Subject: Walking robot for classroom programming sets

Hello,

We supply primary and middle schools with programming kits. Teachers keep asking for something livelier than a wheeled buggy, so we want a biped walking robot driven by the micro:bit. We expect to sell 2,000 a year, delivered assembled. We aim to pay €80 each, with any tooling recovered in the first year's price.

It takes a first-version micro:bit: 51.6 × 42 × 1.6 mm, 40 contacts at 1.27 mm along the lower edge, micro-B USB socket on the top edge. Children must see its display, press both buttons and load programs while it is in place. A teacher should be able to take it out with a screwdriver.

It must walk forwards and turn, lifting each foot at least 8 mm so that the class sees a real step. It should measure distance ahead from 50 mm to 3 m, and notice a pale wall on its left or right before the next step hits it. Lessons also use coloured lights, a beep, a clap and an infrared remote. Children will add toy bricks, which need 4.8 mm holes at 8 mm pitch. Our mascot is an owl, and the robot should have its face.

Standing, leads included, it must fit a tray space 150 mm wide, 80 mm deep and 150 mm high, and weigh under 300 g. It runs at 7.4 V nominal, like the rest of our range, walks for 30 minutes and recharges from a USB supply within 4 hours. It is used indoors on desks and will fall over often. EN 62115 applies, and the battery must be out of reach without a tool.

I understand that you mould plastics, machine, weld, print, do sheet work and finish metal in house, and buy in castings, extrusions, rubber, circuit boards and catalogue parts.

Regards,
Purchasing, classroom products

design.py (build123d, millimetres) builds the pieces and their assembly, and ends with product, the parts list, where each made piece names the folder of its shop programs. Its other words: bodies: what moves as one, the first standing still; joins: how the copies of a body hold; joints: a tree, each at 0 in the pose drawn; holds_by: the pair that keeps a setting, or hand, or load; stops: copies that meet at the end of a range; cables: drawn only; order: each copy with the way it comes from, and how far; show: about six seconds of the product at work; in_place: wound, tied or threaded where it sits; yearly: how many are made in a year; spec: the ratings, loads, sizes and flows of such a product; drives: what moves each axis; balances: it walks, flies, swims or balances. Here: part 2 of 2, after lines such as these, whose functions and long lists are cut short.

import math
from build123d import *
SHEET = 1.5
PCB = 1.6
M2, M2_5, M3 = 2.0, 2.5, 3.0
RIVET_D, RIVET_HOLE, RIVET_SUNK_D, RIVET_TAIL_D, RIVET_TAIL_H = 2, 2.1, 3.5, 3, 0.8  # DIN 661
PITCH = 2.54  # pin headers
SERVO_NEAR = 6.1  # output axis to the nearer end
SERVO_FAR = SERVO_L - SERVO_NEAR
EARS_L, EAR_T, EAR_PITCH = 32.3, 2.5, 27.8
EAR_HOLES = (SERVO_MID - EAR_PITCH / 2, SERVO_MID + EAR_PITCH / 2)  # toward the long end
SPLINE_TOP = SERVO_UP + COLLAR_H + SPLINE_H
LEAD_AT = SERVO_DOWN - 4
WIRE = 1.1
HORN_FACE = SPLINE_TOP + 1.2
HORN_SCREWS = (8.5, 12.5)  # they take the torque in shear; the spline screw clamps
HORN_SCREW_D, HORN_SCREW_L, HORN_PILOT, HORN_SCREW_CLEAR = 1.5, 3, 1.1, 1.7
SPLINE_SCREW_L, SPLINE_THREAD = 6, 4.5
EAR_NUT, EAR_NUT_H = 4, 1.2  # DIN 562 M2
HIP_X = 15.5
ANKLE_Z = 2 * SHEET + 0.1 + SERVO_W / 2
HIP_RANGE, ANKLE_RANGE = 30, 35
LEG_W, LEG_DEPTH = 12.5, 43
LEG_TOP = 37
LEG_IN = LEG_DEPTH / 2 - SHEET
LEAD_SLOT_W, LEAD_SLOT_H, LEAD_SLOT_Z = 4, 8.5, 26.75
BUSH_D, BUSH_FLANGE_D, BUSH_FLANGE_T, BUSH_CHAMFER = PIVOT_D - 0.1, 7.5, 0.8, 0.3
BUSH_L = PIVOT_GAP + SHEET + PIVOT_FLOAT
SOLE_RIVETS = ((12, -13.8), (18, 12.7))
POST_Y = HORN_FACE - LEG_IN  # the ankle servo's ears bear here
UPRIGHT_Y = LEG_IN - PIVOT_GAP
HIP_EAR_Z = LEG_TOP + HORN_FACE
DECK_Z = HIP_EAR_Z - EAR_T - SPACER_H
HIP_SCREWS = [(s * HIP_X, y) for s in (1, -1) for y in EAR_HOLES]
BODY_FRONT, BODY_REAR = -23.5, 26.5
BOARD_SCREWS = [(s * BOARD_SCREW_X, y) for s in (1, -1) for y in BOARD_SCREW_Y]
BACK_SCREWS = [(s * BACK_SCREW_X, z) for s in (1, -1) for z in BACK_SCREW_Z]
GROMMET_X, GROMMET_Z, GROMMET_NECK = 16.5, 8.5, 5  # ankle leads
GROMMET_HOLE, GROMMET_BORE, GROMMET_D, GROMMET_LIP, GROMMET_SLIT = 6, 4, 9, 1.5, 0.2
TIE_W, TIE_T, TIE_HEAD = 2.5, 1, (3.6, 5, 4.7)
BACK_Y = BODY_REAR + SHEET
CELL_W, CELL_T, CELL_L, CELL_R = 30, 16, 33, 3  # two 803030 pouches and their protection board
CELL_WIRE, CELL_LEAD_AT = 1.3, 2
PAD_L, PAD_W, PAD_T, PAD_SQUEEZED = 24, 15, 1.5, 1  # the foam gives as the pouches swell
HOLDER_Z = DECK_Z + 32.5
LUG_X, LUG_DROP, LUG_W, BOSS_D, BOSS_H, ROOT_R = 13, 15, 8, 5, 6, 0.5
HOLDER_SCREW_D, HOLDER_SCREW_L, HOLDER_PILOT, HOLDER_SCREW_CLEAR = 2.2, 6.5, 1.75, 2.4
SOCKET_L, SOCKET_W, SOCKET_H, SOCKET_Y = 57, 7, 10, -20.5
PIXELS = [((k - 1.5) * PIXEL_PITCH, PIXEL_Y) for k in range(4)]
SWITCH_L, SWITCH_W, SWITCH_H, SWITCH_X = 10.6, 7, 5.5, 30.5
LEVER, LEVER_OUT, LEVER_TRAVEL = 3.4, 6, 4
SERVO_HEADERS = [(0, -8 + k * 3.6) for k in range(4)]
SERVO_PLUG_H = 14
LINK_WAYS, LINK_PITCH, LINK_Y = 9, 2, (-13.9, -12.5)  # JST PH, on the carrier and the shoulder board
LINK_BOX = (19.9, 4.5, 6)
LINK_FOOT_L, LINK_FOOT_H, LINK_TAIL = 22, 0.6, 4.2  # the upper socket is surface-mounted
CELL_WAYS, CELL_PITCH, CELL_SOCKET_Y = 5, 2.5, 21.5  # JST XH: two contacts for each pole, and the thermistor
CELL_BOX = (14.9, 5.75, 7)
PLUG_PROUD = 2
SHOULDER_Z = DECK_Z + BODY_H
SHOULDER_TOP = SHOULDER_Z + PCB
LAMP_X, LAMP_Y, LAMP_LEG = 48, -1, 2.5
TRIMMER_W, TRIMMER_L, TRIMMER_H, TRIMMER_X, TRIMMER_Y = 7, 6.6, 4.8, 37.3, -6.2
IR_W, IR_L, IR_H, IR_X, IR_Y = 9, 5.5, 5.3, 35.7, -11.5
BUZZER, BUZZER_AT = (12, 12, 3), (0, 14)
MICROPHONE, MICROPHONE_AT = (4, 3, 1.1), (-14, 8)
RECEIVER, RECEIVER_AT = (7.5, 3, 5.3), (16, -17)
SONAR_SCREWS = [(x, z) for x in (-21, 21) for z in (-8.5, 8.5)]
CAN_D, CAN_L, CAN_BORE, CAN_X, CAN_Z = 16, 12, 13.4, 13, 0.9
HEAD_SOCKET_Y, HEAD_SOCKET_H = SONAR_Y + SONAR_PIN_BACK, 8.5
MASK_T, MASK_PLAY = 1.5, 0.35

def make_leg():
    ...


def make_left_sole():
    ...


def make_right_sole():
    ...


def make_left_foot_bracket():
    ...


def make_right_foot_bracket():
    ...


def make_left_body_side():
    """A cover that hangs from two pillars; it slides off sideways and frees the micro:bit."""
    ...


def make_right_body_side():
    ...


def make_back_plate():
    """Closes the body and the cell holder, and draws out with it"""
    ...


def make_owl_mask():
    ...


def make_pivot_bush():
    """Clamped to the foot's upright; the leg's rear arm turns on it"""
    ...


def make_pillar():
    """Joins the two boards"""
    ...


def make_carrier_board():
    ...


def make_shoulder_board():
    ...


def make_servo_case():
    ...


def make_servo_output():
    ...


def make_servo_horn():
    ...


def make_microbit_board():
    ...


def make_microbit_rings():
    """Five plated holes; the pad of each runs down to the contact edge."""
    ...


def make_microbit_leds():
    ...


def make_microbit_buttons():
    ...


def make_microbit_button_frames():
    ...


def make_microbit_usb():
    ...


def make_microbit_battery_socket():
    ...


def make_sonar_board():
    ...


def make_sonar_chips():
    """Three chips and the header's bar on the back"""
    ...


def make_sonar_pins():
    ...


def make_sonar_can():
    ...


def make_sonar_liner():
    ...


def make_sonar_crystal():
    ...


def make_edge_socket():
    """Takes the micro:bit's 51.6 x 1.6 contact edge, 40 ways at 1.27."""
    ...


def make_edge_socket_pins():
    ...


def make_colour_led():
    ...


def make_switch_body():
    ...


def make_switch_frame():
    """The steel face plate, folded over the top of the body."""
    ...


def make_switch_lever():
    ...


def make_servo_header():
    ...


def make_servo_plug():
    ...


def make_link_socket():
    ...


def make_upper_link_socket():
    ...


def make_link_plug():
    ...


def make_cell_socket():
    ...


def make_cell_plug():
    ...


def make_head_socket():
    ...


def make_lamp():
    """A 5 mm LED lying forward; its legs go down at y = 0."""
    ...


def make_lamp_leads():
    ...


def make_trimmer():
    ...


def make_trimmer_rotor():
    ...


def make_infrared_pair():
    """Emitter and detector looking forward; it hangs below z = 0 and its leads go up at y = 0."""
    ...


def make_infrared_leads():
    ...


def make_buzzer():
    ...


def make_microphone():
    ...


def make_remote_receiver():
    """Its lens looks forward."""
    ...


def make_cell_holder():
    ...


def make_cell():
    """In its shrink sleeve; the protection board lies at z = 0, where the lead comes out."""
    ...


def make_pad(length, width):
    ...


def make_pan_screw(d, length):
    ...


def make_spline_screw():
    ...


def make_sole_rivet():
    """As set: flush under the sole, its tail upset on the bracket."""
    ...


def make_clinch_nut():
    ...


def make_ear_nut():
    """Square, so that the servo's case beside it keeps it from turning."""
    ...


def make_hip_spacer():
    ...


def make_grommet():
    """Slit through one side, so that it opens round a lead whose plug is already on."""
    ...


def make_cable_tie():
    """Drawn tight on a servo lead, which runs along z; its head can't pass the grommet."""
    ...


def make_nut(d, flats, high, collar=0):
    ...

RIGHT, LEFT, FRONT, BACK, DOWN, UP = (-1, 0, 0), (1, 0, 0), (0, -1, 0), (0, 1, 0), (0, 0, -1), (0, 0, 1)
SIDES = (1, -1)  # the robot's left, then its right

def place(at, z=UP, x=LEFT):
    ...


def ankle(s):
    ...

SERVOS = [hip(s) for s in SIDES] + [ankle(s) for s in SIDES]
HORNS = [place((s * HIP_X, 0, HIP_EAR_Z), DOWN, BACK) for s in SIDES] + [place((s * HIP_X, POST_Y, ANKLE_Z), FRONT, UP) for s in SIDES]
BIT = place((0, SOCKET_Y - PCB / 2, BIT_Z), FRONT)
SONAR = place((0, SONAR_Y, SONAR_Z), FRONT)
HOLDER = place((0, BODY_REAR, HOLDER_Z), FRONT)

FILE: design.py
CELL = HOLDER * Location((0, 0, PAD_SQUEEZED))
PADS = [place((0, s * CELL_T / 2, CELL_L - PAD_W), (0, s, 0)) for s in SIDES]
TIE_Y = BODY_REAR - GROMMET_LIP - TIE_HEAD[2] / 2
LINKS = [place((0, LINK_Y[0], DECK_Z)), place((0, LINK_Y[1], SHOULDER_Z - LINK_FOOT_H), DOWN)]

if __name__ == "__main__":
    leg, bush = make_leg(), make_pivot_bush()
    case, output, horn = make_servo_case(), make_servo_output(), make_servo_horn()
    can, liner, pixel = make_sonar_can(), make_sonar_liner(), make_colour_led()
    header, plug, link_plug = make_servo_header(), make_servo_plug(), make_link_plug()
    lamp, lamp_leads, trimmer, rotor = make_lamp(), make_lamp_leads(), make_trimmer(), make_trimmer_rotor()
    infrared, infrared_leads = make_infrared_pair(), make_infrared_leads()
    hip_screw, ankle_screw, mask_screw = make_pan_screw(M2, 8), make_pan_screw(M2, 6), make_pan_screw(M2, 5)
    pillar_screw, back_screw, pivot_screw = make_pan_screw(M2_5, 8), make_pan_screw(M2_5, 5), make_pan_screw(M3, 10)
    spline_screw, horn_screw, rivet = make_spline_screw(), make_pan_screw(HORN_SCREW_D, HORN_SCREW_L), make_sole_rivet()
    mask_nut, pivot_nut, ear_nut, clinch_nut = make_nut(M2, 4, 1.6), make_nut(M3, 5.5, 2.4, 1.6), make_ear_nut(), make_clinch_nut()
    pillar, spacer, grommet, tie = make_pillar(), make_hip_spacer(), make_grommet(), make_cable_tie()
    pad, holder_screw = make_pad(PAD_L, PAD_W), make_pan_screw(HOLDER_SCREW_D, HOLDER_SCREW_L)
    assembly = Compound(children=[
        Location((0, 0, DECK_Z - PCB)) * make_carrier_board(),  # Carrier board-1
        Location((0, 0, DECK_Z)) * make_left_body_side(),  # Left body side-1
        Location((0, 0, DECK_Z)) * make_right_body_side(),  # Right body side-1
        place((0, BACK_Y, DECK_Z), FRONT) * make_back_plate(),  # Back plate-1
        Location((0, 0, SHOULDER_Z)) * make_shoulder_board(),  # Shoulder board-1
        SONAR * make_owl_mask(),  # Owl mask-1
        *[Location((s * HIP_X, 0, ANKLE_Z)) * leg for s in SIDES],  # Leg
        Location((HIP_X, 0, 0)) * make_left_foot_bracket(),  # Left foot bracket-1
        Location((-HIP_X, 0, 0)) * make_right_foot_bracket(),  # Right foot bracket-1
        Location((HIP_X, 0, 0)) * make_left_sole(),  # Left sole-1
        Location((-HIP_X, 0, 0)) * make_right_sole(),  # Right sole-1
        *[place((s * HIP_X, UPRIGHT_Y + BUSH_L, ANKLE_Z), FRONT) * bush for s in SIDES],  # Pivot bush
        *[place((x, y, DECK_Z), UP, BACK) * pillar for x, y in BOARD_SCREWS],  # Pillar
        HOLDER * make_cell_holder(),  # Cell holder-1
        *[at * case for at in SERVOS],  # Servo case
        *[at * output for at in HORNS],  # Servo output
        *[at * horn for at in HORNS],  # Servo horn
        BIT * make_microbit_board(),  # Microbit board-1
        BIT * make_microbit_rings(),  # Microbit rings-1
        BIT * make_microbit_leds(),  # Microbit matrix-1
        BIT * make_microbit_buttons(),  # Microbit buttons-1
        BIT * make_microbit_button_frames(),  # Microbit button frames-1
        BIT * make_microbit_usb(),  # Microbit USB socket-1
        BIT * make_microbit_battery_socket(),  # Microbit battery socket-1
        SONAR * make_sonar_board(),  # Sonar board-1
        SONAR * make_sonar_chips(),  # Sonar chips-1
        SONAR * make_sonar_pins(),  # Sonar pins-1
        SONAR * make_sonar_crystal(),  # Sonar crystal-1
        *[SONAR * Location((s * CAN_X, CAN_Z, 0)) * can for s in SIDES],  # Sonar can
        *[SONAR * Location((s * CAN_X, CAN_Z, 0)) * liner for s in SIDES],  # Sonar liner
        Location((0, SOCKET_Y, DECK_Z)) * make_edge_socket(),  # Edge socket-1
        Location((0, SOCKET_Y, DECK_Z)) * make_edge_socket_pins(),  # Edge socket pins-1
        *[Location((x, y, DECK_Z)) * pixel for x, y in PIXELS],  # Colour LED
        Location((SWITCH_X, 0, DECK_Z)) * make_switch_body(),  # Switch body-1
        Location((SWITCH_X, 0, DECK_Z)) * make_switch_frame(),  # Switch frame-1
        Location((SWITCH_X, 0, DECK_Z)) * make_switch_lever(),  # Switch lever-1
        *[Location((x, y, DECK_Z)) * header for x, y in SERVO_HEADERS],  # Servo header
        *[Location((x, y, DECK_Z + PITCH)) * plug for x, y in SERVO_HEADERS],  # Servo plug
        LINKS[0] * make_link_socket(),  # Link socket-1
        place((0, LINK_Y[1], SHOULDER_Z), DOWN) * make_upper_link_socket(),  # Upper link socket-1
        *[at * link_plug for at in LINKS],  # Link plug
        Location((0, CELL_SOCKET_Y, DECK_Z)) * make_cell_socket(),  # Cell socket-1
        Location((0, CELL_SOCKET_Y, DECK_Z)) * make_cell_plug(),  # Cell plug-1
        Location((0, HEAD_SOCKET_Y, SHOULDER_TOP)) * make_head_socket(),  # Head socket-1
        *[Location((s * LAMP_X, LAMP_Y, SHOULDER_TOP)) * lamp for s in SIDES],  # Lamp
        *[Location((s * LAMP_X, LAMP_Y, SHOULDER_TOP)) * lamp_leads for s in SIDES],  # Lamp leads
        *[Location((s * TRIMMER_X, TRIMMER_Y, SHOULDER_TOP)) * trimmer for s in SIDES],  # Trimmer
        *[Location((s * TRIMMER_X, TRIMMER_Y, SHOULDER_TOP)) * rotor for s in SIDES],  # Trimmer rotor
        *[Location((s * IR_X, IR_Y, SHOULDER_Z)) * infrared for s in SIDES],  # Infrared pair
        *[Location((s * IR_X, IR_Y, SHOULDER_Z)) * infrared_leads for s in SIDES],  # Infrared leads
        Location((*BUZZER_AT, SHOULDER_TOP)) * make_buzzer(),  # Buzzer-1
        Location((*MICROPHONE_AT, SHOULDER_TOP)) * make_microphone(),  # Microphone-1
        Location((*RECEIVER_AT, SHOULDER_TOP)) * make_remote_receiver(),  # Remote receiver-1
        CELL * make_cell(),  # Cell-1
        *[CELL * at * pad for at in PADS],  # Cell pad
        CELL * place((0, 0, 0), DOWN) * make_pad(CELL_W, CELL_T),  # Cell end pad-1
        *[Location((x, y, DECK_Z)) * spacer for x, y in HIP_SCREWS],  # Hip spacer
        *[Location((x, y, HIP_EAR_Z)) * hip_screw for x, y in HIP_SCREWS],  # Hip screw
        *[place((x, y, DECK_Z - PCB), DOWN) * ear_nut for x, y in HIP_SCREWS],  # Ear nut
        *[ankle(s) * Location((-x, 0, EAR_T)) * ankle_screw for s in SIDES for x in EAR_HOLES],  # Ankle screw
        *[ankle(s) * place((-x, 0, -SHEET), DOWN) * ear_nut for s in SIDES for x in EAR_HOLES],  # Ear nut
        *[at * Location((0, 0, HORN_FACE + SHEET)) * spline_screw for at in HORNS],  # Spline screw
        *[at * Location((r, 0, HORN_FACE + SHEET)) * horn_screw for at in HORNS for r in HORN_SCREWS],  # Horn screw
        *[place((s * HIP_X, UPRIGHT_Y + BUSH_L + BUSH_FLANGE_T, ANKLE_Z), BACK) * pivot_screw for s in SIDES],  # Pivot screw
        *[place((s * HIP_X, UPRIGHT_Y - SHEET, ANKLE_Z), FRONT) * pivot_nut for s in SIDES],  # Pivot nut
        *[place((s * (HIP_X + x), y, 0), DOWN) * rivet for s in SIDES for x, y in SOLE_RIVETS],  # Sole rivet
        *[place((x, y, DECK_Z - PCB), DOWN) * pillar_screw for x, y in BOARD_SCREWS],  # Pillar screw
        *[Location((x, y, SHOULDER_TOP)) * pillar_screw for x, y in BOARD_SCREWS],  # Pillar screw
        *[place((x, BODY_REAR - SHEET, DECK_Z + z), FRONT) * clinch_nut for x, z in BACK_SCREWS],  # Clinch nut
        *[place((x, BACK_Y, DECK_Z + z), BACK) * back_screw for x, z in BACK_SCREWS],  # Back screw
        *[place((s * LUG_X, BACK_Y, HOLDER_Z - LUG_DROP), BACK) * holder_screw for s in SIDES],  # Holder screw
        *[place((s * GROMMET_X, BACK_Y, DECK_Z + GROMMET_Z), BACK, UP) * grommet for s in SIDES],  # Grommet
        *[place((s * HIP_X, LEG_DEPTH / 2, LEAD_SLOT_Z), BACK) * grommet for s in SIDES],  # Grommet
        *[place((s * GROMMET_X, TIE_Y, DECK_Z + GROMMET_Z), BACK, (-s, 0, 0)) * tie for s in SIDES],  # Cable tie
        *[SONAR * Location((x, z, MASK_T)) * mask_screw for x, z in SONAR_SCREWS],  # Mask screw
        *[SONAR * place((x, z, -PCB), DOWN) * mask_nut for x, z in SONAR_SCREWS],  # Mask nut
    ])


# ---------------------------------------------------------------- leads


def ribbon(d, colours, stations):
    """Wires side by side through stations (body, middle, heading, step from one wire to the next)."""
    return [{"d": d, "finish": f"{colour} plastic",
             "through": [[body, list(Vector(at) + Vector(step) * (k - (len(colours) - 1) / 2)), list(way)] for body, at, way, step in stations]}
            for k, colour in enumerate(colours)]


SERVO_WIRES = ("orange", "red", "brown")
PLUG_TOP = DECK_Z + PITCH + SERVO_PLUG_H
LEAD_RUN_Z = PLUG_TOP + 4.2  # the leads run at this height, under the cell holder


def into_plug(y):
    return [("body", (0, y, PLUG_TOP + 0.5), DOWN, (-PITCH, 0, 0)), ("body", (0, y, PLUG_TOP - 1.5), DOWN, (-PITCH, 0, 0))]


def hip_lead(s, header):
    x, z, y = s * HIP_X, HIP_EAR_Z + LEAD_AT, SERVO_HEADERS[header][1]
    return ribbon(WIRE, SERVO_WIRES, [
        ("body", (x, -SERVO_NEAR + 1, z), FRONT, (WIRE, 0, 0)),
        ("body", (x, -SERVO_NEAR - 2, z), FRONT, (WIRE, 0, 0)),
        ("body", (x - s, -SERVO_NEAR - 6, z + 2.5), (-0.7 * s, 0, 1), (0.8 * WIRE, 0, 0.6 * s * WIRE)),
        ("body", (s * 7, y - 1, LEAD_RUN_Z), (-s, 0.6, 0), (-0.5 * WIRE, -0.9 * s * WIRE, 0)),
        *into_plug(y)])


def ankle_lead(s, side, header):
    x, y, foot, leg = s * HIP_X, SERVO_HEADERS[header][1], f"{side} foot", f"{side} leg"
    end, exit_y = s * (HIP_X - SERVO_NEAR), POST_Y + LEAD_AT
    eye_x, eye_z, flat = s * GROMMET_X, DECK_Z + GROMMET_Z, (-WIRE, 0, 0)
    return ribbon(WIRE, SERVO_WIRES, [
        (foot, (end + s, exit_y, ANKLE_Z), (-s, 0, 0), (0, 0, -WIRE)),
        (foot, (end - s, exit_y, ANKLE_Z), (-s, 0, 0), (0, 0, -WIRE)),
        (foot, (end - 6 * s, exit_y, ANKLE_Z + 5), UP, (-s * WIRE, 0, 0)),
        (leg, (x - 5.5 * s, 9.5, LEAD_SLOT_Z - 5.5), (s, 0.8, 0.6), (-0.4 * s * WIRE, 0, 0.9 * WIRE)),
        (leg, (x, LEG_IN - GROMMET_LIP, LEAD_SLOT_Z), BACK, (0, 0, WIRE)),
        (leg, (x, LEG_IN + 3, LEAD_SLOT_Z), BACK, (0, 0, WIRE)),
        ("body", (x - 2 * s, BACK_Y + 8, 47), UP, flat),
        ("body", (eye_x, BACK_Y + GROMMET_LIP, eye_z), FRONT, flat),
        ("body", (eye_x, TIE_Y - TIE_W / 2, eye_z), FRONT, flat),
        ("body", (eye_x - 1.5 * s, SERVO_FAR + 1.4, eye_z + 3.5), (-s, 0, 1), (-0.7 * WIRE, 0, -0.7 * s * WIRE)),
        ("body", (end + s, SERVO_FAR + 1.6, eye_z + 6), (-s, 0, 0.3), (0, 0, -s * WIRE)),
        ("body", (end - 2.6 * s, SERVO_FAR - 2.5, eye_z + 8), (0, -1, 0.3), (0, 0, -s * WIRE)),
        ("body", (end - 3.6 * s, y + 4, LEAD_RUN_Z - 0.3), (-0.6 * s, -1, 0), (-0.85 * WIRE, 0.5 * s * WIRE, 0)),
        *into_plug(y)])


def link_lead():
    step, proud = (LINK_PITCH, 0, 0), LINK_BOX[2] + PLUG_PROUD
    low, high = DECK_Z + proud, SHOULDER_Z - LINK_FOOT_H - proud
    return ribbon(1, (*["grey"] * (LINK_WAYS - 3), "orange", "red", "black"), [
        ("body", (0, LINK_Y[0], low - 1), UP, step),
        ("body", (0, LINK_Y[0], low + 1), UP, step),
        ("body", (0, LINK_Y[0] - 3.5, (low + high) / 2), UP, step),
        ("body", (0, LINK_Y[1], high - 1), UP, step),
        ("body", (0, LINK_Y[1], high + 1), UP, step)])


def cell_lead():
    """Down from the pack, and in a loop between the hip servos that lets the back plate draw out far enough to reach the plug."""
    y, z, top = BODY_REAR - PAD_SQUEEZED - CELL_LEAD_AT, HOLDER_Z - CELL_T / 2, DECK_Z + CELL_BOX[2] + PLUG_PROUD
    bend, close, spread = 3 * CELL_WIRE, (CELL_WIRE, 0, 0), (CELL_PITCH, 0, 0)
    turn = SERVO_HEADERS[-1][1] + 5
    return ribbon(CELL_WIRE, ("red", "red", "white", "black", "black"), [
        ("body", (0, y, z + 1.5), DOWN, close),
        ("body", (0, y, z), DOWN, close),
        ("body", (0, y - bend, z - bend), FRONT, close),
        ("body", (0, turn + bend, z - bend), FRONT, close),
        ("body", (0, turn, z - 2 * bend), DOWN, close),
        ("body", (0, turn + bend, z - 3 * bend), BACK, close),
        ("body", (0, CELL_SOCKET_Y - bend, top + bend), BACK, (0.9 * CELL_PITCH, 0, 0)),
        ("body", (0, CELL_SOCKET_Y, top), DOWN, spread),
        ("body", (0, CELL_SOCKET_Y, top - 1), DOWN, spread)])


# ---------------------------------------------------------------- product


def copies(piece, *numbers):
    return [f"{piece}-{n}" for n in numbers]


def put(names, way=None, travel=20):
    return {"put": names, "from": list(way), "travel": travel} if way else {"put": names}


def made(folder, material, finish):
    return {"folder": folder, "material": material, "finish": finish}


def bought(name, material, finish, grams, **more):
    return {"bought": name, "material": material, "finish": finish, "grams": grams, **more}


def locked(screw, **more):
    return {"bought": f"{screw} with locking patch", **more}


def thread(male, d, pitch, z0, z1):
    return [{"male": male, "d": d, "pitch": pitch, "from": [0, 0, z0], "to": [0, 0, z1]}]


def leg_steps(n):
    return [{"group": f"leg {n}", "steps": [put(copies("Leg", n)), put(copies("Servo horn", n), UP), put(copies("Horn screw", 2 * n - 1, 2 * n), DOWN, 10)]},
            put([f"@leg {n}"], DOWN), put(copies("Spline screw", n), DOWN, 10)]


def foot_steps(n, side, s):
    k = n + 2  # its servo
    return [{"group": f"foot {n}", "steps": [
                put(copies(f"{side} foot bracket", 1)), put(copies(f"{side} sole", 1), DOWN), put(copies("Sole rivet", 2 * n - 1, 2 * n), DOWN, 10),
                put([f"Servo case-{k}", f"Servo output-{k}"], UP), put(copies("Ankle screw", 2 * n - 1, 2 * n), FRONT, 15),
                put(copies("Ear nut", 2 * k - 1, 2 * k), BACK, 5), put(copies("Servo horn", k), FRONT, 10)]},
            put([f"@foot {n}"], DOWN, 30), put(copies("Spline screw", k) + copies("Horn screw", 2 * k - 1, 2 * k), FRONT, 10),
            put(copies("Pivot bush", n), BACK, 10), put(copies("Pivot nut", n), (s, 0, 0), 30), put(copies("Pivot screw", n), BACK, 15)]


def side_steps(n, side, way):
    return [{"group": f"side {n}", "steps": [put([f"{side} body side-1"]), put(copies("Clinch nut", 2 * n - 1, 2 * n), FRONT, 10)]}, put([f"@side {n}"], way, 30)]


ALUMINIUM, BLUE = "aluminium 5052-H32", "#1d3fb8 anodised aluminium"
SERVO = "hobby servo micro 13 g, metal gears 320:1, 4.8 V 0.8 A, 0.18 N m"
PACK = "lithium polymer battery pack 2S 803030, 7.4 V 650 mAh, 10 C, with 5 A protection board, balancer and thermistor"
MICROBIT = "BBC micro:bit controller module, 3.3 V"
SONAR_UNIT = "ultrasonic range module HC-SR04, 5 V 15 mA"
EDGE_SOCKET = "micro:bit edge connector, 40 ways, upright"
SWITCH = "slide switch SPDT, right angle, 4 mm travel, 30 V 0.5 A"
LAMP = "LED 5 mm, clear, white, 3 V 20 mA"
TRIMMER = "trimmer potentiometer 3362P, 10k"
INFRARED = "reflective infrared sensor ITR9909, 940 nm"
BIT_PARTS = [f"Microbit {part}-1" for part in ("board", "rings", "matrix", "buttons", "button frames", "USB socket", "battery socket")]
SONAR_PARTS = [f"Sonar {part}-1" for part in ("board", "chips", "pins", "crystal")] + copies("Sonar can", 1, 2) + copies("Sonar liner", 1, 2)
ON_CARRIER = ["Edge socket pins-1", "Switch body-1", "Cell socket-1", "Link socket-1", *copies("Colour LED", 1, 2, 3, 4), *copies("Servo header", 1, 2, 3, 4)]
ON_SHOULDER = ["Head socket-1", "Upper link socket-1", "Buzzer-1", "Microphone-1", "Remote receiver-1", *copies("Lamp leads", 1, 2), *copies("Trimmer", 1, 2), *copies("Infrared leads", 1, 2)]
AXES = {"left hip": 1, "right hip": 2, "left ankle": 3, "right ankle": 4}  # and the servo of each
LEAN, STRIDE = 20, 20  # a longer stride could outrun the infrared pairs


def gait(lean, stride, seconds):
    return {"move": {"left ankle": lean, "right ankle": lean, "left hip": stride, "right hip": stride}, "seconds": seconds}


product = {
    "name": "Micro:bit biped walking robot",
    "yearly": 2000,
    "pieces": {
        "Carrier board": made("carrier_board", "FR4", "black plastic"),
        "Shoulder board": made("shoulder_board", "FR4", "#3c3c38 plastic"),
        "Left body side": made("left_body_side", ALUMINIUM, BLUE),
        "Right body side": made("right_body_side", ALUMINIUM, BLUE),
        "Back plate": made("back_plate", ALUMINIUM, BLUE),
        "Leg": made("leg", ALUMINIUM, BLUE),
        "Left foot bracket": made("left_foot_bracket", ALUMINIUM, BLUE),
        "Right foot bracket": made("right_foot_bracket", ALUMINIUM, BLUE),
        "Left sole": made("left_sole", ALUMINIUM, BLUE),
        "Right sole": made("right_sole", ALUMINIUM, BLUE),
        "Owl mask": made("owl_mask", "acrylic", "#55565c plastic"),
        "Pivot bush": made("pivot_bush", "brass C360", "brass"),
        "Pillar": made("pillar", "aluminium 6061-T6", "aluminium"),
        "Cell holder": made("cell_holder", "ABS V0", "black plastic"),
        "Servo case": bought(SERVO, "pa6, glass-filled", "black plastic", 12.7),
        "Servo output": bought(SERVO, "brass", "brass", 0.7, threads=thread(False, M2, 0.4, SPLINE_TOP, SPLINE_TOP - SPLINE_THREAD)),
        "Servo horn": bought("servo horn, single arm, 21-tooth spline", "pom", "black plastic", 0.4),
        "Microbit board": bought(MICROBIT, "FR4", "#2b2b2d plastic", 6.6),
        "Microbit rings": bought(MICROBIT, "copper", "gold", 0.2),
        "Microbit matrix": bought(MICROBIT, "epoxy", "white plastic", 0.1),
        "Microbit buttons": bought(MICROBIT, "pa6", "black plastic", 0.4),
        "Microbit button frames": bought(MICROBIT, "stainless steel", "stainless steel", 0.1),
        "Microbit USB socket": bought(MICROBIT, "stainless steel", "stainless steel", 0.3),
        "Microbit battery socket": bought(MICROBIT, "pa6", "white plastic", 0.3),
        "Sonar board": bought(SONAR_UNIT, "FR4", "#14233f plastic", 3),
        "Sonar chips": bought(SONAR_UNIT, "epoxy", "black plastic", 0.5),
        "Sonar pins": bought(SONAR_UNIT, "brass", "nickel", 0.2),
        "Sonar crystal": bought(SONAR_UNIT, "steel", "nickel", 0.5),
        "Sonar can": bought(SONAR_UNIT, "aluminium", "aluminium", 1.9),
        "Sonar liner": bought(SONAR_UNIT, "abs", "black plastic", 0.3),
        "Edge socket": bought(EDGE_SOCKET, "pbt, glass-filled", "#1478d8 plastic", 4.5),
        "Edge socket pins": bought(EDGE_SOCKET, "phosphor bronze", "gold", 0.2),
        "Colour LED": bought("addressable colour LED WS2812B-V5, 5 x 5, 5 V, 3.3 V data", "ppa", "white plastic", 0.1),
        "Switch body": bought(SWITCH, "steel", "blackened steel", 0.9),
        "Switch frame": bought(SWITCH, "steel", "nickel", 0.1),
        "Switch lever": bought(SWITCH, "pom", "black plastic", 0.1),
        "Servo header": bought("servo header, 3 pins at 2.54 mm, 3 A", "brass", "black plastic", 0.2),
        "Servo plug": bought("servo lead plug, 3 ways, 2.54 mm pitch, 3 A", "pbt", "black plastic", 0.4),
        "Link socket": bought("JST PH socket, 9 ways, 2 A", "pa6", "white plastic", 0.5),
        "Upper link socket": bought("JST PH socket, 9 ways, surface mount, 2 A", "pa6", "white plastic", 0.6),
        "Link plug": bought("JST PH plug, 9 ways, 2 A", "pa6", "white plastic", 0.5),
        "Cell socket": bought("JST XH socket, 5 ways, 3 A a contact", "pa6", "white plastic", 0.6),
        "Cell plug": bought("JST XH plug, 5 ways, 3 A a contact", "pa6", "white plastic", 0.6),
        "Head socket": bought("module socket, 4 ways at 2.54 mm, 8.5 high", "pbt, glass-filled", "black plastic", 0.3),
        "Lamp": bought(LAMP, "epoxy", "clear", 0.2),
        "Lamp leads": bought(LAMP, "steel", "nickel", 0.1),
        "Trimmer": bought(TRIMMER, "pbt", "#1466d0 plastic", 0.4),
        "Trimmer rotor": bought(TRIMMER, "pa6", "light grey plastic", 0.05),
        "Infrared pair": bought(INFRARED, "pc", "black plastic", 0.4),
        "Infrared leads": bought(INFRARED, "steel", "nickel", 0.05),
        "Buzzer": bought("piezo sounder 12 x 12 x 3, surface mount, 3.3 V", "pa6", "black plastic", 0.6),
        "Microphone": bought("analogue MEMS microphone, top port, surface mount, 3.3 V", "steel", "nickel", 0.05),
        "Remote receiver": bought("infrared remote receiver 38 kHz, surface mount, 3.3 V", "epoxy", "black plastic", 0.2),
        "Cell": bought(PACK, "lithium polymer pouches in a pvc sleeve", "#2f7fd0 plastic", 30),
        "Cell pad": bought(f"self-adhesive foam pad {PAD_L} x {PAD_W} x {PAD_T}", "foam", "black foam", 0.05),
        "Cell end pad": bought(f"self-adhesive foam pad {CELL_W} x {CELL_T} x {PAD_T}", "foam", "black foam", 0.07),
        "Hip spacer": bought("nylon spacer M2, 2.2 x 4 x 1.5", "pa6", "white plastic", 0.02),
        "Grommet": bought("split rubber grommet for a 6 mm hole, 6 x 4, 1.5 mm panel", "rubber", "black rubber", 0.23, flexible=True),
        "Cable tie": bought("nylon cable tie 2.5 x 100, 80 N, closed on a flat lead", "pa66", "black plastic", 0.1),
        "Hip screw": locked("ISO7045 M2x8"),
        "Ankle screw": locked("ISO7045 M2x6"),
        "Ear nut": bought("square nut DIN 562 M2", "steel", "zinc steel", 0.13, threads=thread(False, M2, 0.4, 0, EAR_NUT_H)),
        "Mask screw": locked("ISO7045 M2x5"),
        "Mask nut": {"bought": "ISO4032 M2"},
        "Pillar screw": locked("ISO7045 M2.5x8", finish="blackened steel"),
        "Back screw": locked("ISO7045 M2.5x5", finish="blackened steel"),
        "Holder screw": {"bought": f"TAPPING {HOLDER_SCREW_D}x{HOLDER_SCREW_L}", "finish": "blackened steel"},
        "Clinch nut": {"bought": "CLINCH M2.5"},
        "Pivot screw": {"bought": "ISO7045 M3x10"},
        "Pivot nut": {"bought": "ISO10511 M3"},
        "Spline screw": bought("washer head screw M2 x 6 with locking patch", "steel", "zinc steel", 0.3, threads=thread(True, M2, 0.4, 0, -SPLINE_SCREW_L)),
        "Horn screw": bought("pan head tapping screw 1.5 x 3", "steel", "blackened steel", 0.1, threads=thread(True, HORN_SCREW_D, -0.5, 0, -HORN_SCREW_L)),
        "Sole rivet": bought(f"countersunk solid rivet DIN 661 {RIVET_D} x 5", "aluminium", "aluminium", 0.05, set=True),
    },
    "bodies": {
        "body": ["Carrier board-1"],
        **{f"{side} leg": [f"Leg-{n}", f"Grommet-{n + 2}", *[c for piece in ("Servo output", "Servo horn", "Spline screw") for c in copies(piece, n, n + 2)],
                           *copies("Horn screw", 2 * n - 1, 2 * n, 2 * n + 3, 2 * n + 4)] for n, side in ((1, "left"), (2, "right"))},
        **{f"{side.lower()} foot": [f"{side} foot bracket-1", f"{side} sole-1", f"Servo case-{n + 2}", f"Pivot bush-{n}", f"Pivot screw-{n}", f"Pivot nut-{n}",
                                    *copies("Sole rivet", 2 * n - 1, 2 * n), *copies("Ankle screw", 2 * n - 1, 2 * n),
                                    *copies("Ear nut", 2 * n + 3, 2 * n + 4)] for n, side in ((1, "Left"), (2, "Right"))},
        "lever": ["Switch lever-1"],
    },
    "joins": [
        *[[part, "Carrier board-1", "solder"] for part in ON_CARRIER],
        *[[part, "Shoulder board-1", "solder"] for part in ON_SHOULDER],
        *[[f"Clinch nut-{k + 1}", sheet, "press"] for k, sheet in enumerate(["Left body side-1"] * 2 + ["Right body side-1"] * 2)],
        *[[f"Sole rivet-{k + 1}", f"{side} foot bracket-1", "stake"] for k, side in enumerate(["Left"] * 2 + ["Right"] * 2)],
        *[[f"Grommet-{n}", "Back plate-1", "snap"] for n in (1, 2)],
        *[[f"Grommet-{n + 2}", f"Leg-{n}", "snap"] for n in (1, 2)],
        *[[pad, "Cell-1", "glue"] for pad in ("Cell pad-1", "Cell pad-2", "Cell end pad-1")],
        # plugs, micro:bit and head are held by the friction of spring contacts, and pull out by hand
        *[[f"Servo plug-{n}", f"Servo header-{n}", "press"] for n in AXES.values()],
        ["Link plug-1", "Link socket-1", "press"],
        ["Link plug-2", "Upper link socket-1", "press"],
        ["Cell plug-1", "Cell socket-1", "press"],
        ["Microbit board-1", "Edge socket-1", "press"],
        ["Sonar pins-1", "Head socket-1", "press"],
    ],
    "joints": [
        *[{"name": f"{side} hip", "type": "hinge", "on": "body", "moves": f"{side} leg", "at": [s * HIP_X, 0, LEG_TOP], "axis": [0, 0, 1],
           "range": [-HIP_RANGE, HIP_RANGE]} for s, side in zip(SIDES, ("left", "right"))],
        *[{"name": f"{side} ankle", "type": "hinge", "on": f"{side} leg", "moves": f"{side} foot", "at": [s * HIP_X, 0, ANKLE_Z], "axis": [0, 1, 0],
           "range": [-ANKLE_RANGE, ANKLE_RANGE]} for s, side in zip(SIDES, ("left", "right"))],
        {"name": "power", "type": "slide", "on": "body", "moves": "lever", "at": [SWITCH_X, 0, DECK_Z + SWITCH_H / 2], "axis": [0, 1, 0],
         "range": [0, LEVER_TRAVEL], "holds_by": ["Switch lever-1", "Switch body-1"]},
    ],
    "stops": [{"joint": "power", "at": at, "between": ["Switch lever-1", "Switch body-1"]} for at in (0, LEVER_TRAVEL)],
    "drives": [{"joint": axis, "by": [f"Servo case-{n}", f"Servo output-{n}"], "rated": 0.06, "peak": 0.18, "speed": 500, "brake": False} for axis, n in AXES.items()],
    "balances": True,
    # Pack rail: 7.4 V, 6.4 to 8.4; 3.1 A at most, with all four servos stalled on a flat pack. The pack gives 6.5 A and has its protection inside its sleeve;
    # two contacts a pole carry 6 A through the cell plug, then comes a 4 A fuse. An IP2326 charges it at 0.25 A from the carrier's USB socket, and reads its thermistor.
    # 5 V rail: TPS565208 step-down converter, 5 A; four servos at 0.8 A stall, colour LEDs 0.2 A, the ultrasonic module and the 3.3 V rail, 3.55 A in all.
    # 3.3 V rail: AMS1117 behind a Schottky diode on the 5 V rail, 0.8 A, so that its bare tab under the lip is safe to touch; micro:bit, pulse chip, sensors, lamps and buzzer, 0.11 A in all.
    # The slide switch is the only stop: it shuts the converter down, and with it the servos and the 3.3 V rail.
    # Servos hold their own driver and potentiometer. A PCA9685 on P19 and P20 gives their pulses, each by its own lead:
    # left hip channel 12, right hip 13, left ankle 14, right ankle 15. Colour LEDs: P16.
    # By the link lead: buzzer P0, microphone P1 through its amplifier, ultrasonic module P2, remote receiver P15, obstacle sensors with their lamps P8 (right) and P13 (left).
    # Servo and link leads are longer than drawn, and their surplus lies folded beside the hip servos and behind the micro:bit
    "cables": [*hip_lead(1, 0), *hip_lead(-1, 1), *ankle_lead(1, "left", 2), *ankle_lead(-1, "right", 3), *link_lead(), *cell_lead()],
    "order": [
        put(["Carrier board-1"]),
        put(copies("Colour LED", 1, 2, 3, 4) + copies("Servo header", 1, 2, 3, 4) + ["Cell socket-1", "Link socket-1"], UP),
        put(["Edge socket-1", "Edge socket pins-1"], UP),
        put(["Switch body-1", "Switch frame-1", "Switch lever-1"], UP),
        put(copies("Hip spacer", 1, 2, 3, 4), UP, 10),
        *[put([f"Servo case-{n}", f"Servo output-{n}"], UP) for n in (1, 2)],
        put(copies("Hip screw", 1, 2, 3, 4), UP, 30),
        put(copies("Ear nut", 1, 2, 3, 4), DOWN, 10),
        put(copies("Pillar", 1, 2, 3, 4), UP),
        put(copies("Pillar screw", 1, 2, 3, 4), DOWN, 10),
        *leg_steps(1), *leg_steps(2),
        *foot_steps(1, "Left", 1), *foot_steps(2, "Right", -1),
        put(copies("Servo plug", 1, 2, 3, 4) + ["Link plug-1"], UP, 50),  # the plugs are crimped on their leads and come with them
        put(copies("Grommet", 3, 4), BACK, 15),  # opened round the ankle leads and squeezed into the legs' slots
        put(BIT_PARTS, UP, 50),
        *side_steps(1, "Left", LEFT), *side_steps(2, "Right", RIGHT),
        {"group": "shoulders", "steps": [
            put(["Shoulder board-1"]),
            put(["Head socket-1", "Buzzer-1", "Microphone-1", "Remote receiver-1"], UP),
            *[put([f"{a}-{n}", f"{b}-{n}"], way) for a, b, way in (("Lamp", "Lamp leads", UP), ("Trimmer", "Trimmer rotor", UP), ("Infrared pair", "Infrared leads", DOWN)) for n in (1, 2)],
            put(["Upper link socket-1"], DOWN),
            put(["Link plug-2"], DOWN)]},
        put(["@shoulders"], UP),
        put(copies("Pillar screw", 5, 6, 7, 8), UP, 10),
        {"group": "head", "steps": [put(SONAR_PARTS), put(["Owl mask-1"], FRONT), put(copies("Mask screw", 1, 2, 3, 4), FRONT), put(copies("Mask nut", 1, 2, 3, 4), BACK, 10)]},
        put(["@head"], UP),
        {"put": copies("Cable tie", 1, 2), "in_place": "tied"},
        {"group": "pack", "steps": [put(["Cell-1"]), put(["Cell pad-1"], UP, 10), put(["Cell pad-2"], DOWN, 10), put(["Cell end pad-1"], BACK, 10)]},
        {"group": "holder", "steps": [put(["Cell holder-1"]), put(["@pack"], BACK, 40)]},
        # the back plate is held ajar while the grommets, opened round the ankle leads, go into it and the cell plug goes on
        {"group": "back", "steps": [put(["Back plate-1"]), put(["@holder"], FRONT), put(copies("Holder screw", 1, 2), BACK, 10), put(copies("Grommet", 1, 2), DOWN, 15)]},
        {"put": ["Cell plug-1"], "path": [[0, 0, 8], [0, 20, 0]]},
        put(["@back"], BACK, 40),
        put(copies("Back screw", 1, 2, 3, 4), BACK, 10),
    ],
    "show": [{"light": True, "seconds": 0.3},
             gait(LEAN, 0, 0.5), gait(LEAN, STRIDE, 0.6), gait(0, STRIDE, 0.4),
             gait(-LEAN, STRIDE, 0.4), gait(-LEAN, -STRIDE, 0.9), gait(0, -STRIDE, 0.4),
             gait(LEAN, -STRIDE, 0.4), gait(LEAN, STRIDE, 0.9), gait(0, STRIDE, 0.4),
             gait(-LEAN, STRIDE, 0.4), gait(-LEAN, 0, 0.5), gait(0, 0, 0.4)],
    "spec": {"grams": 252, "volts": 7.4},
}
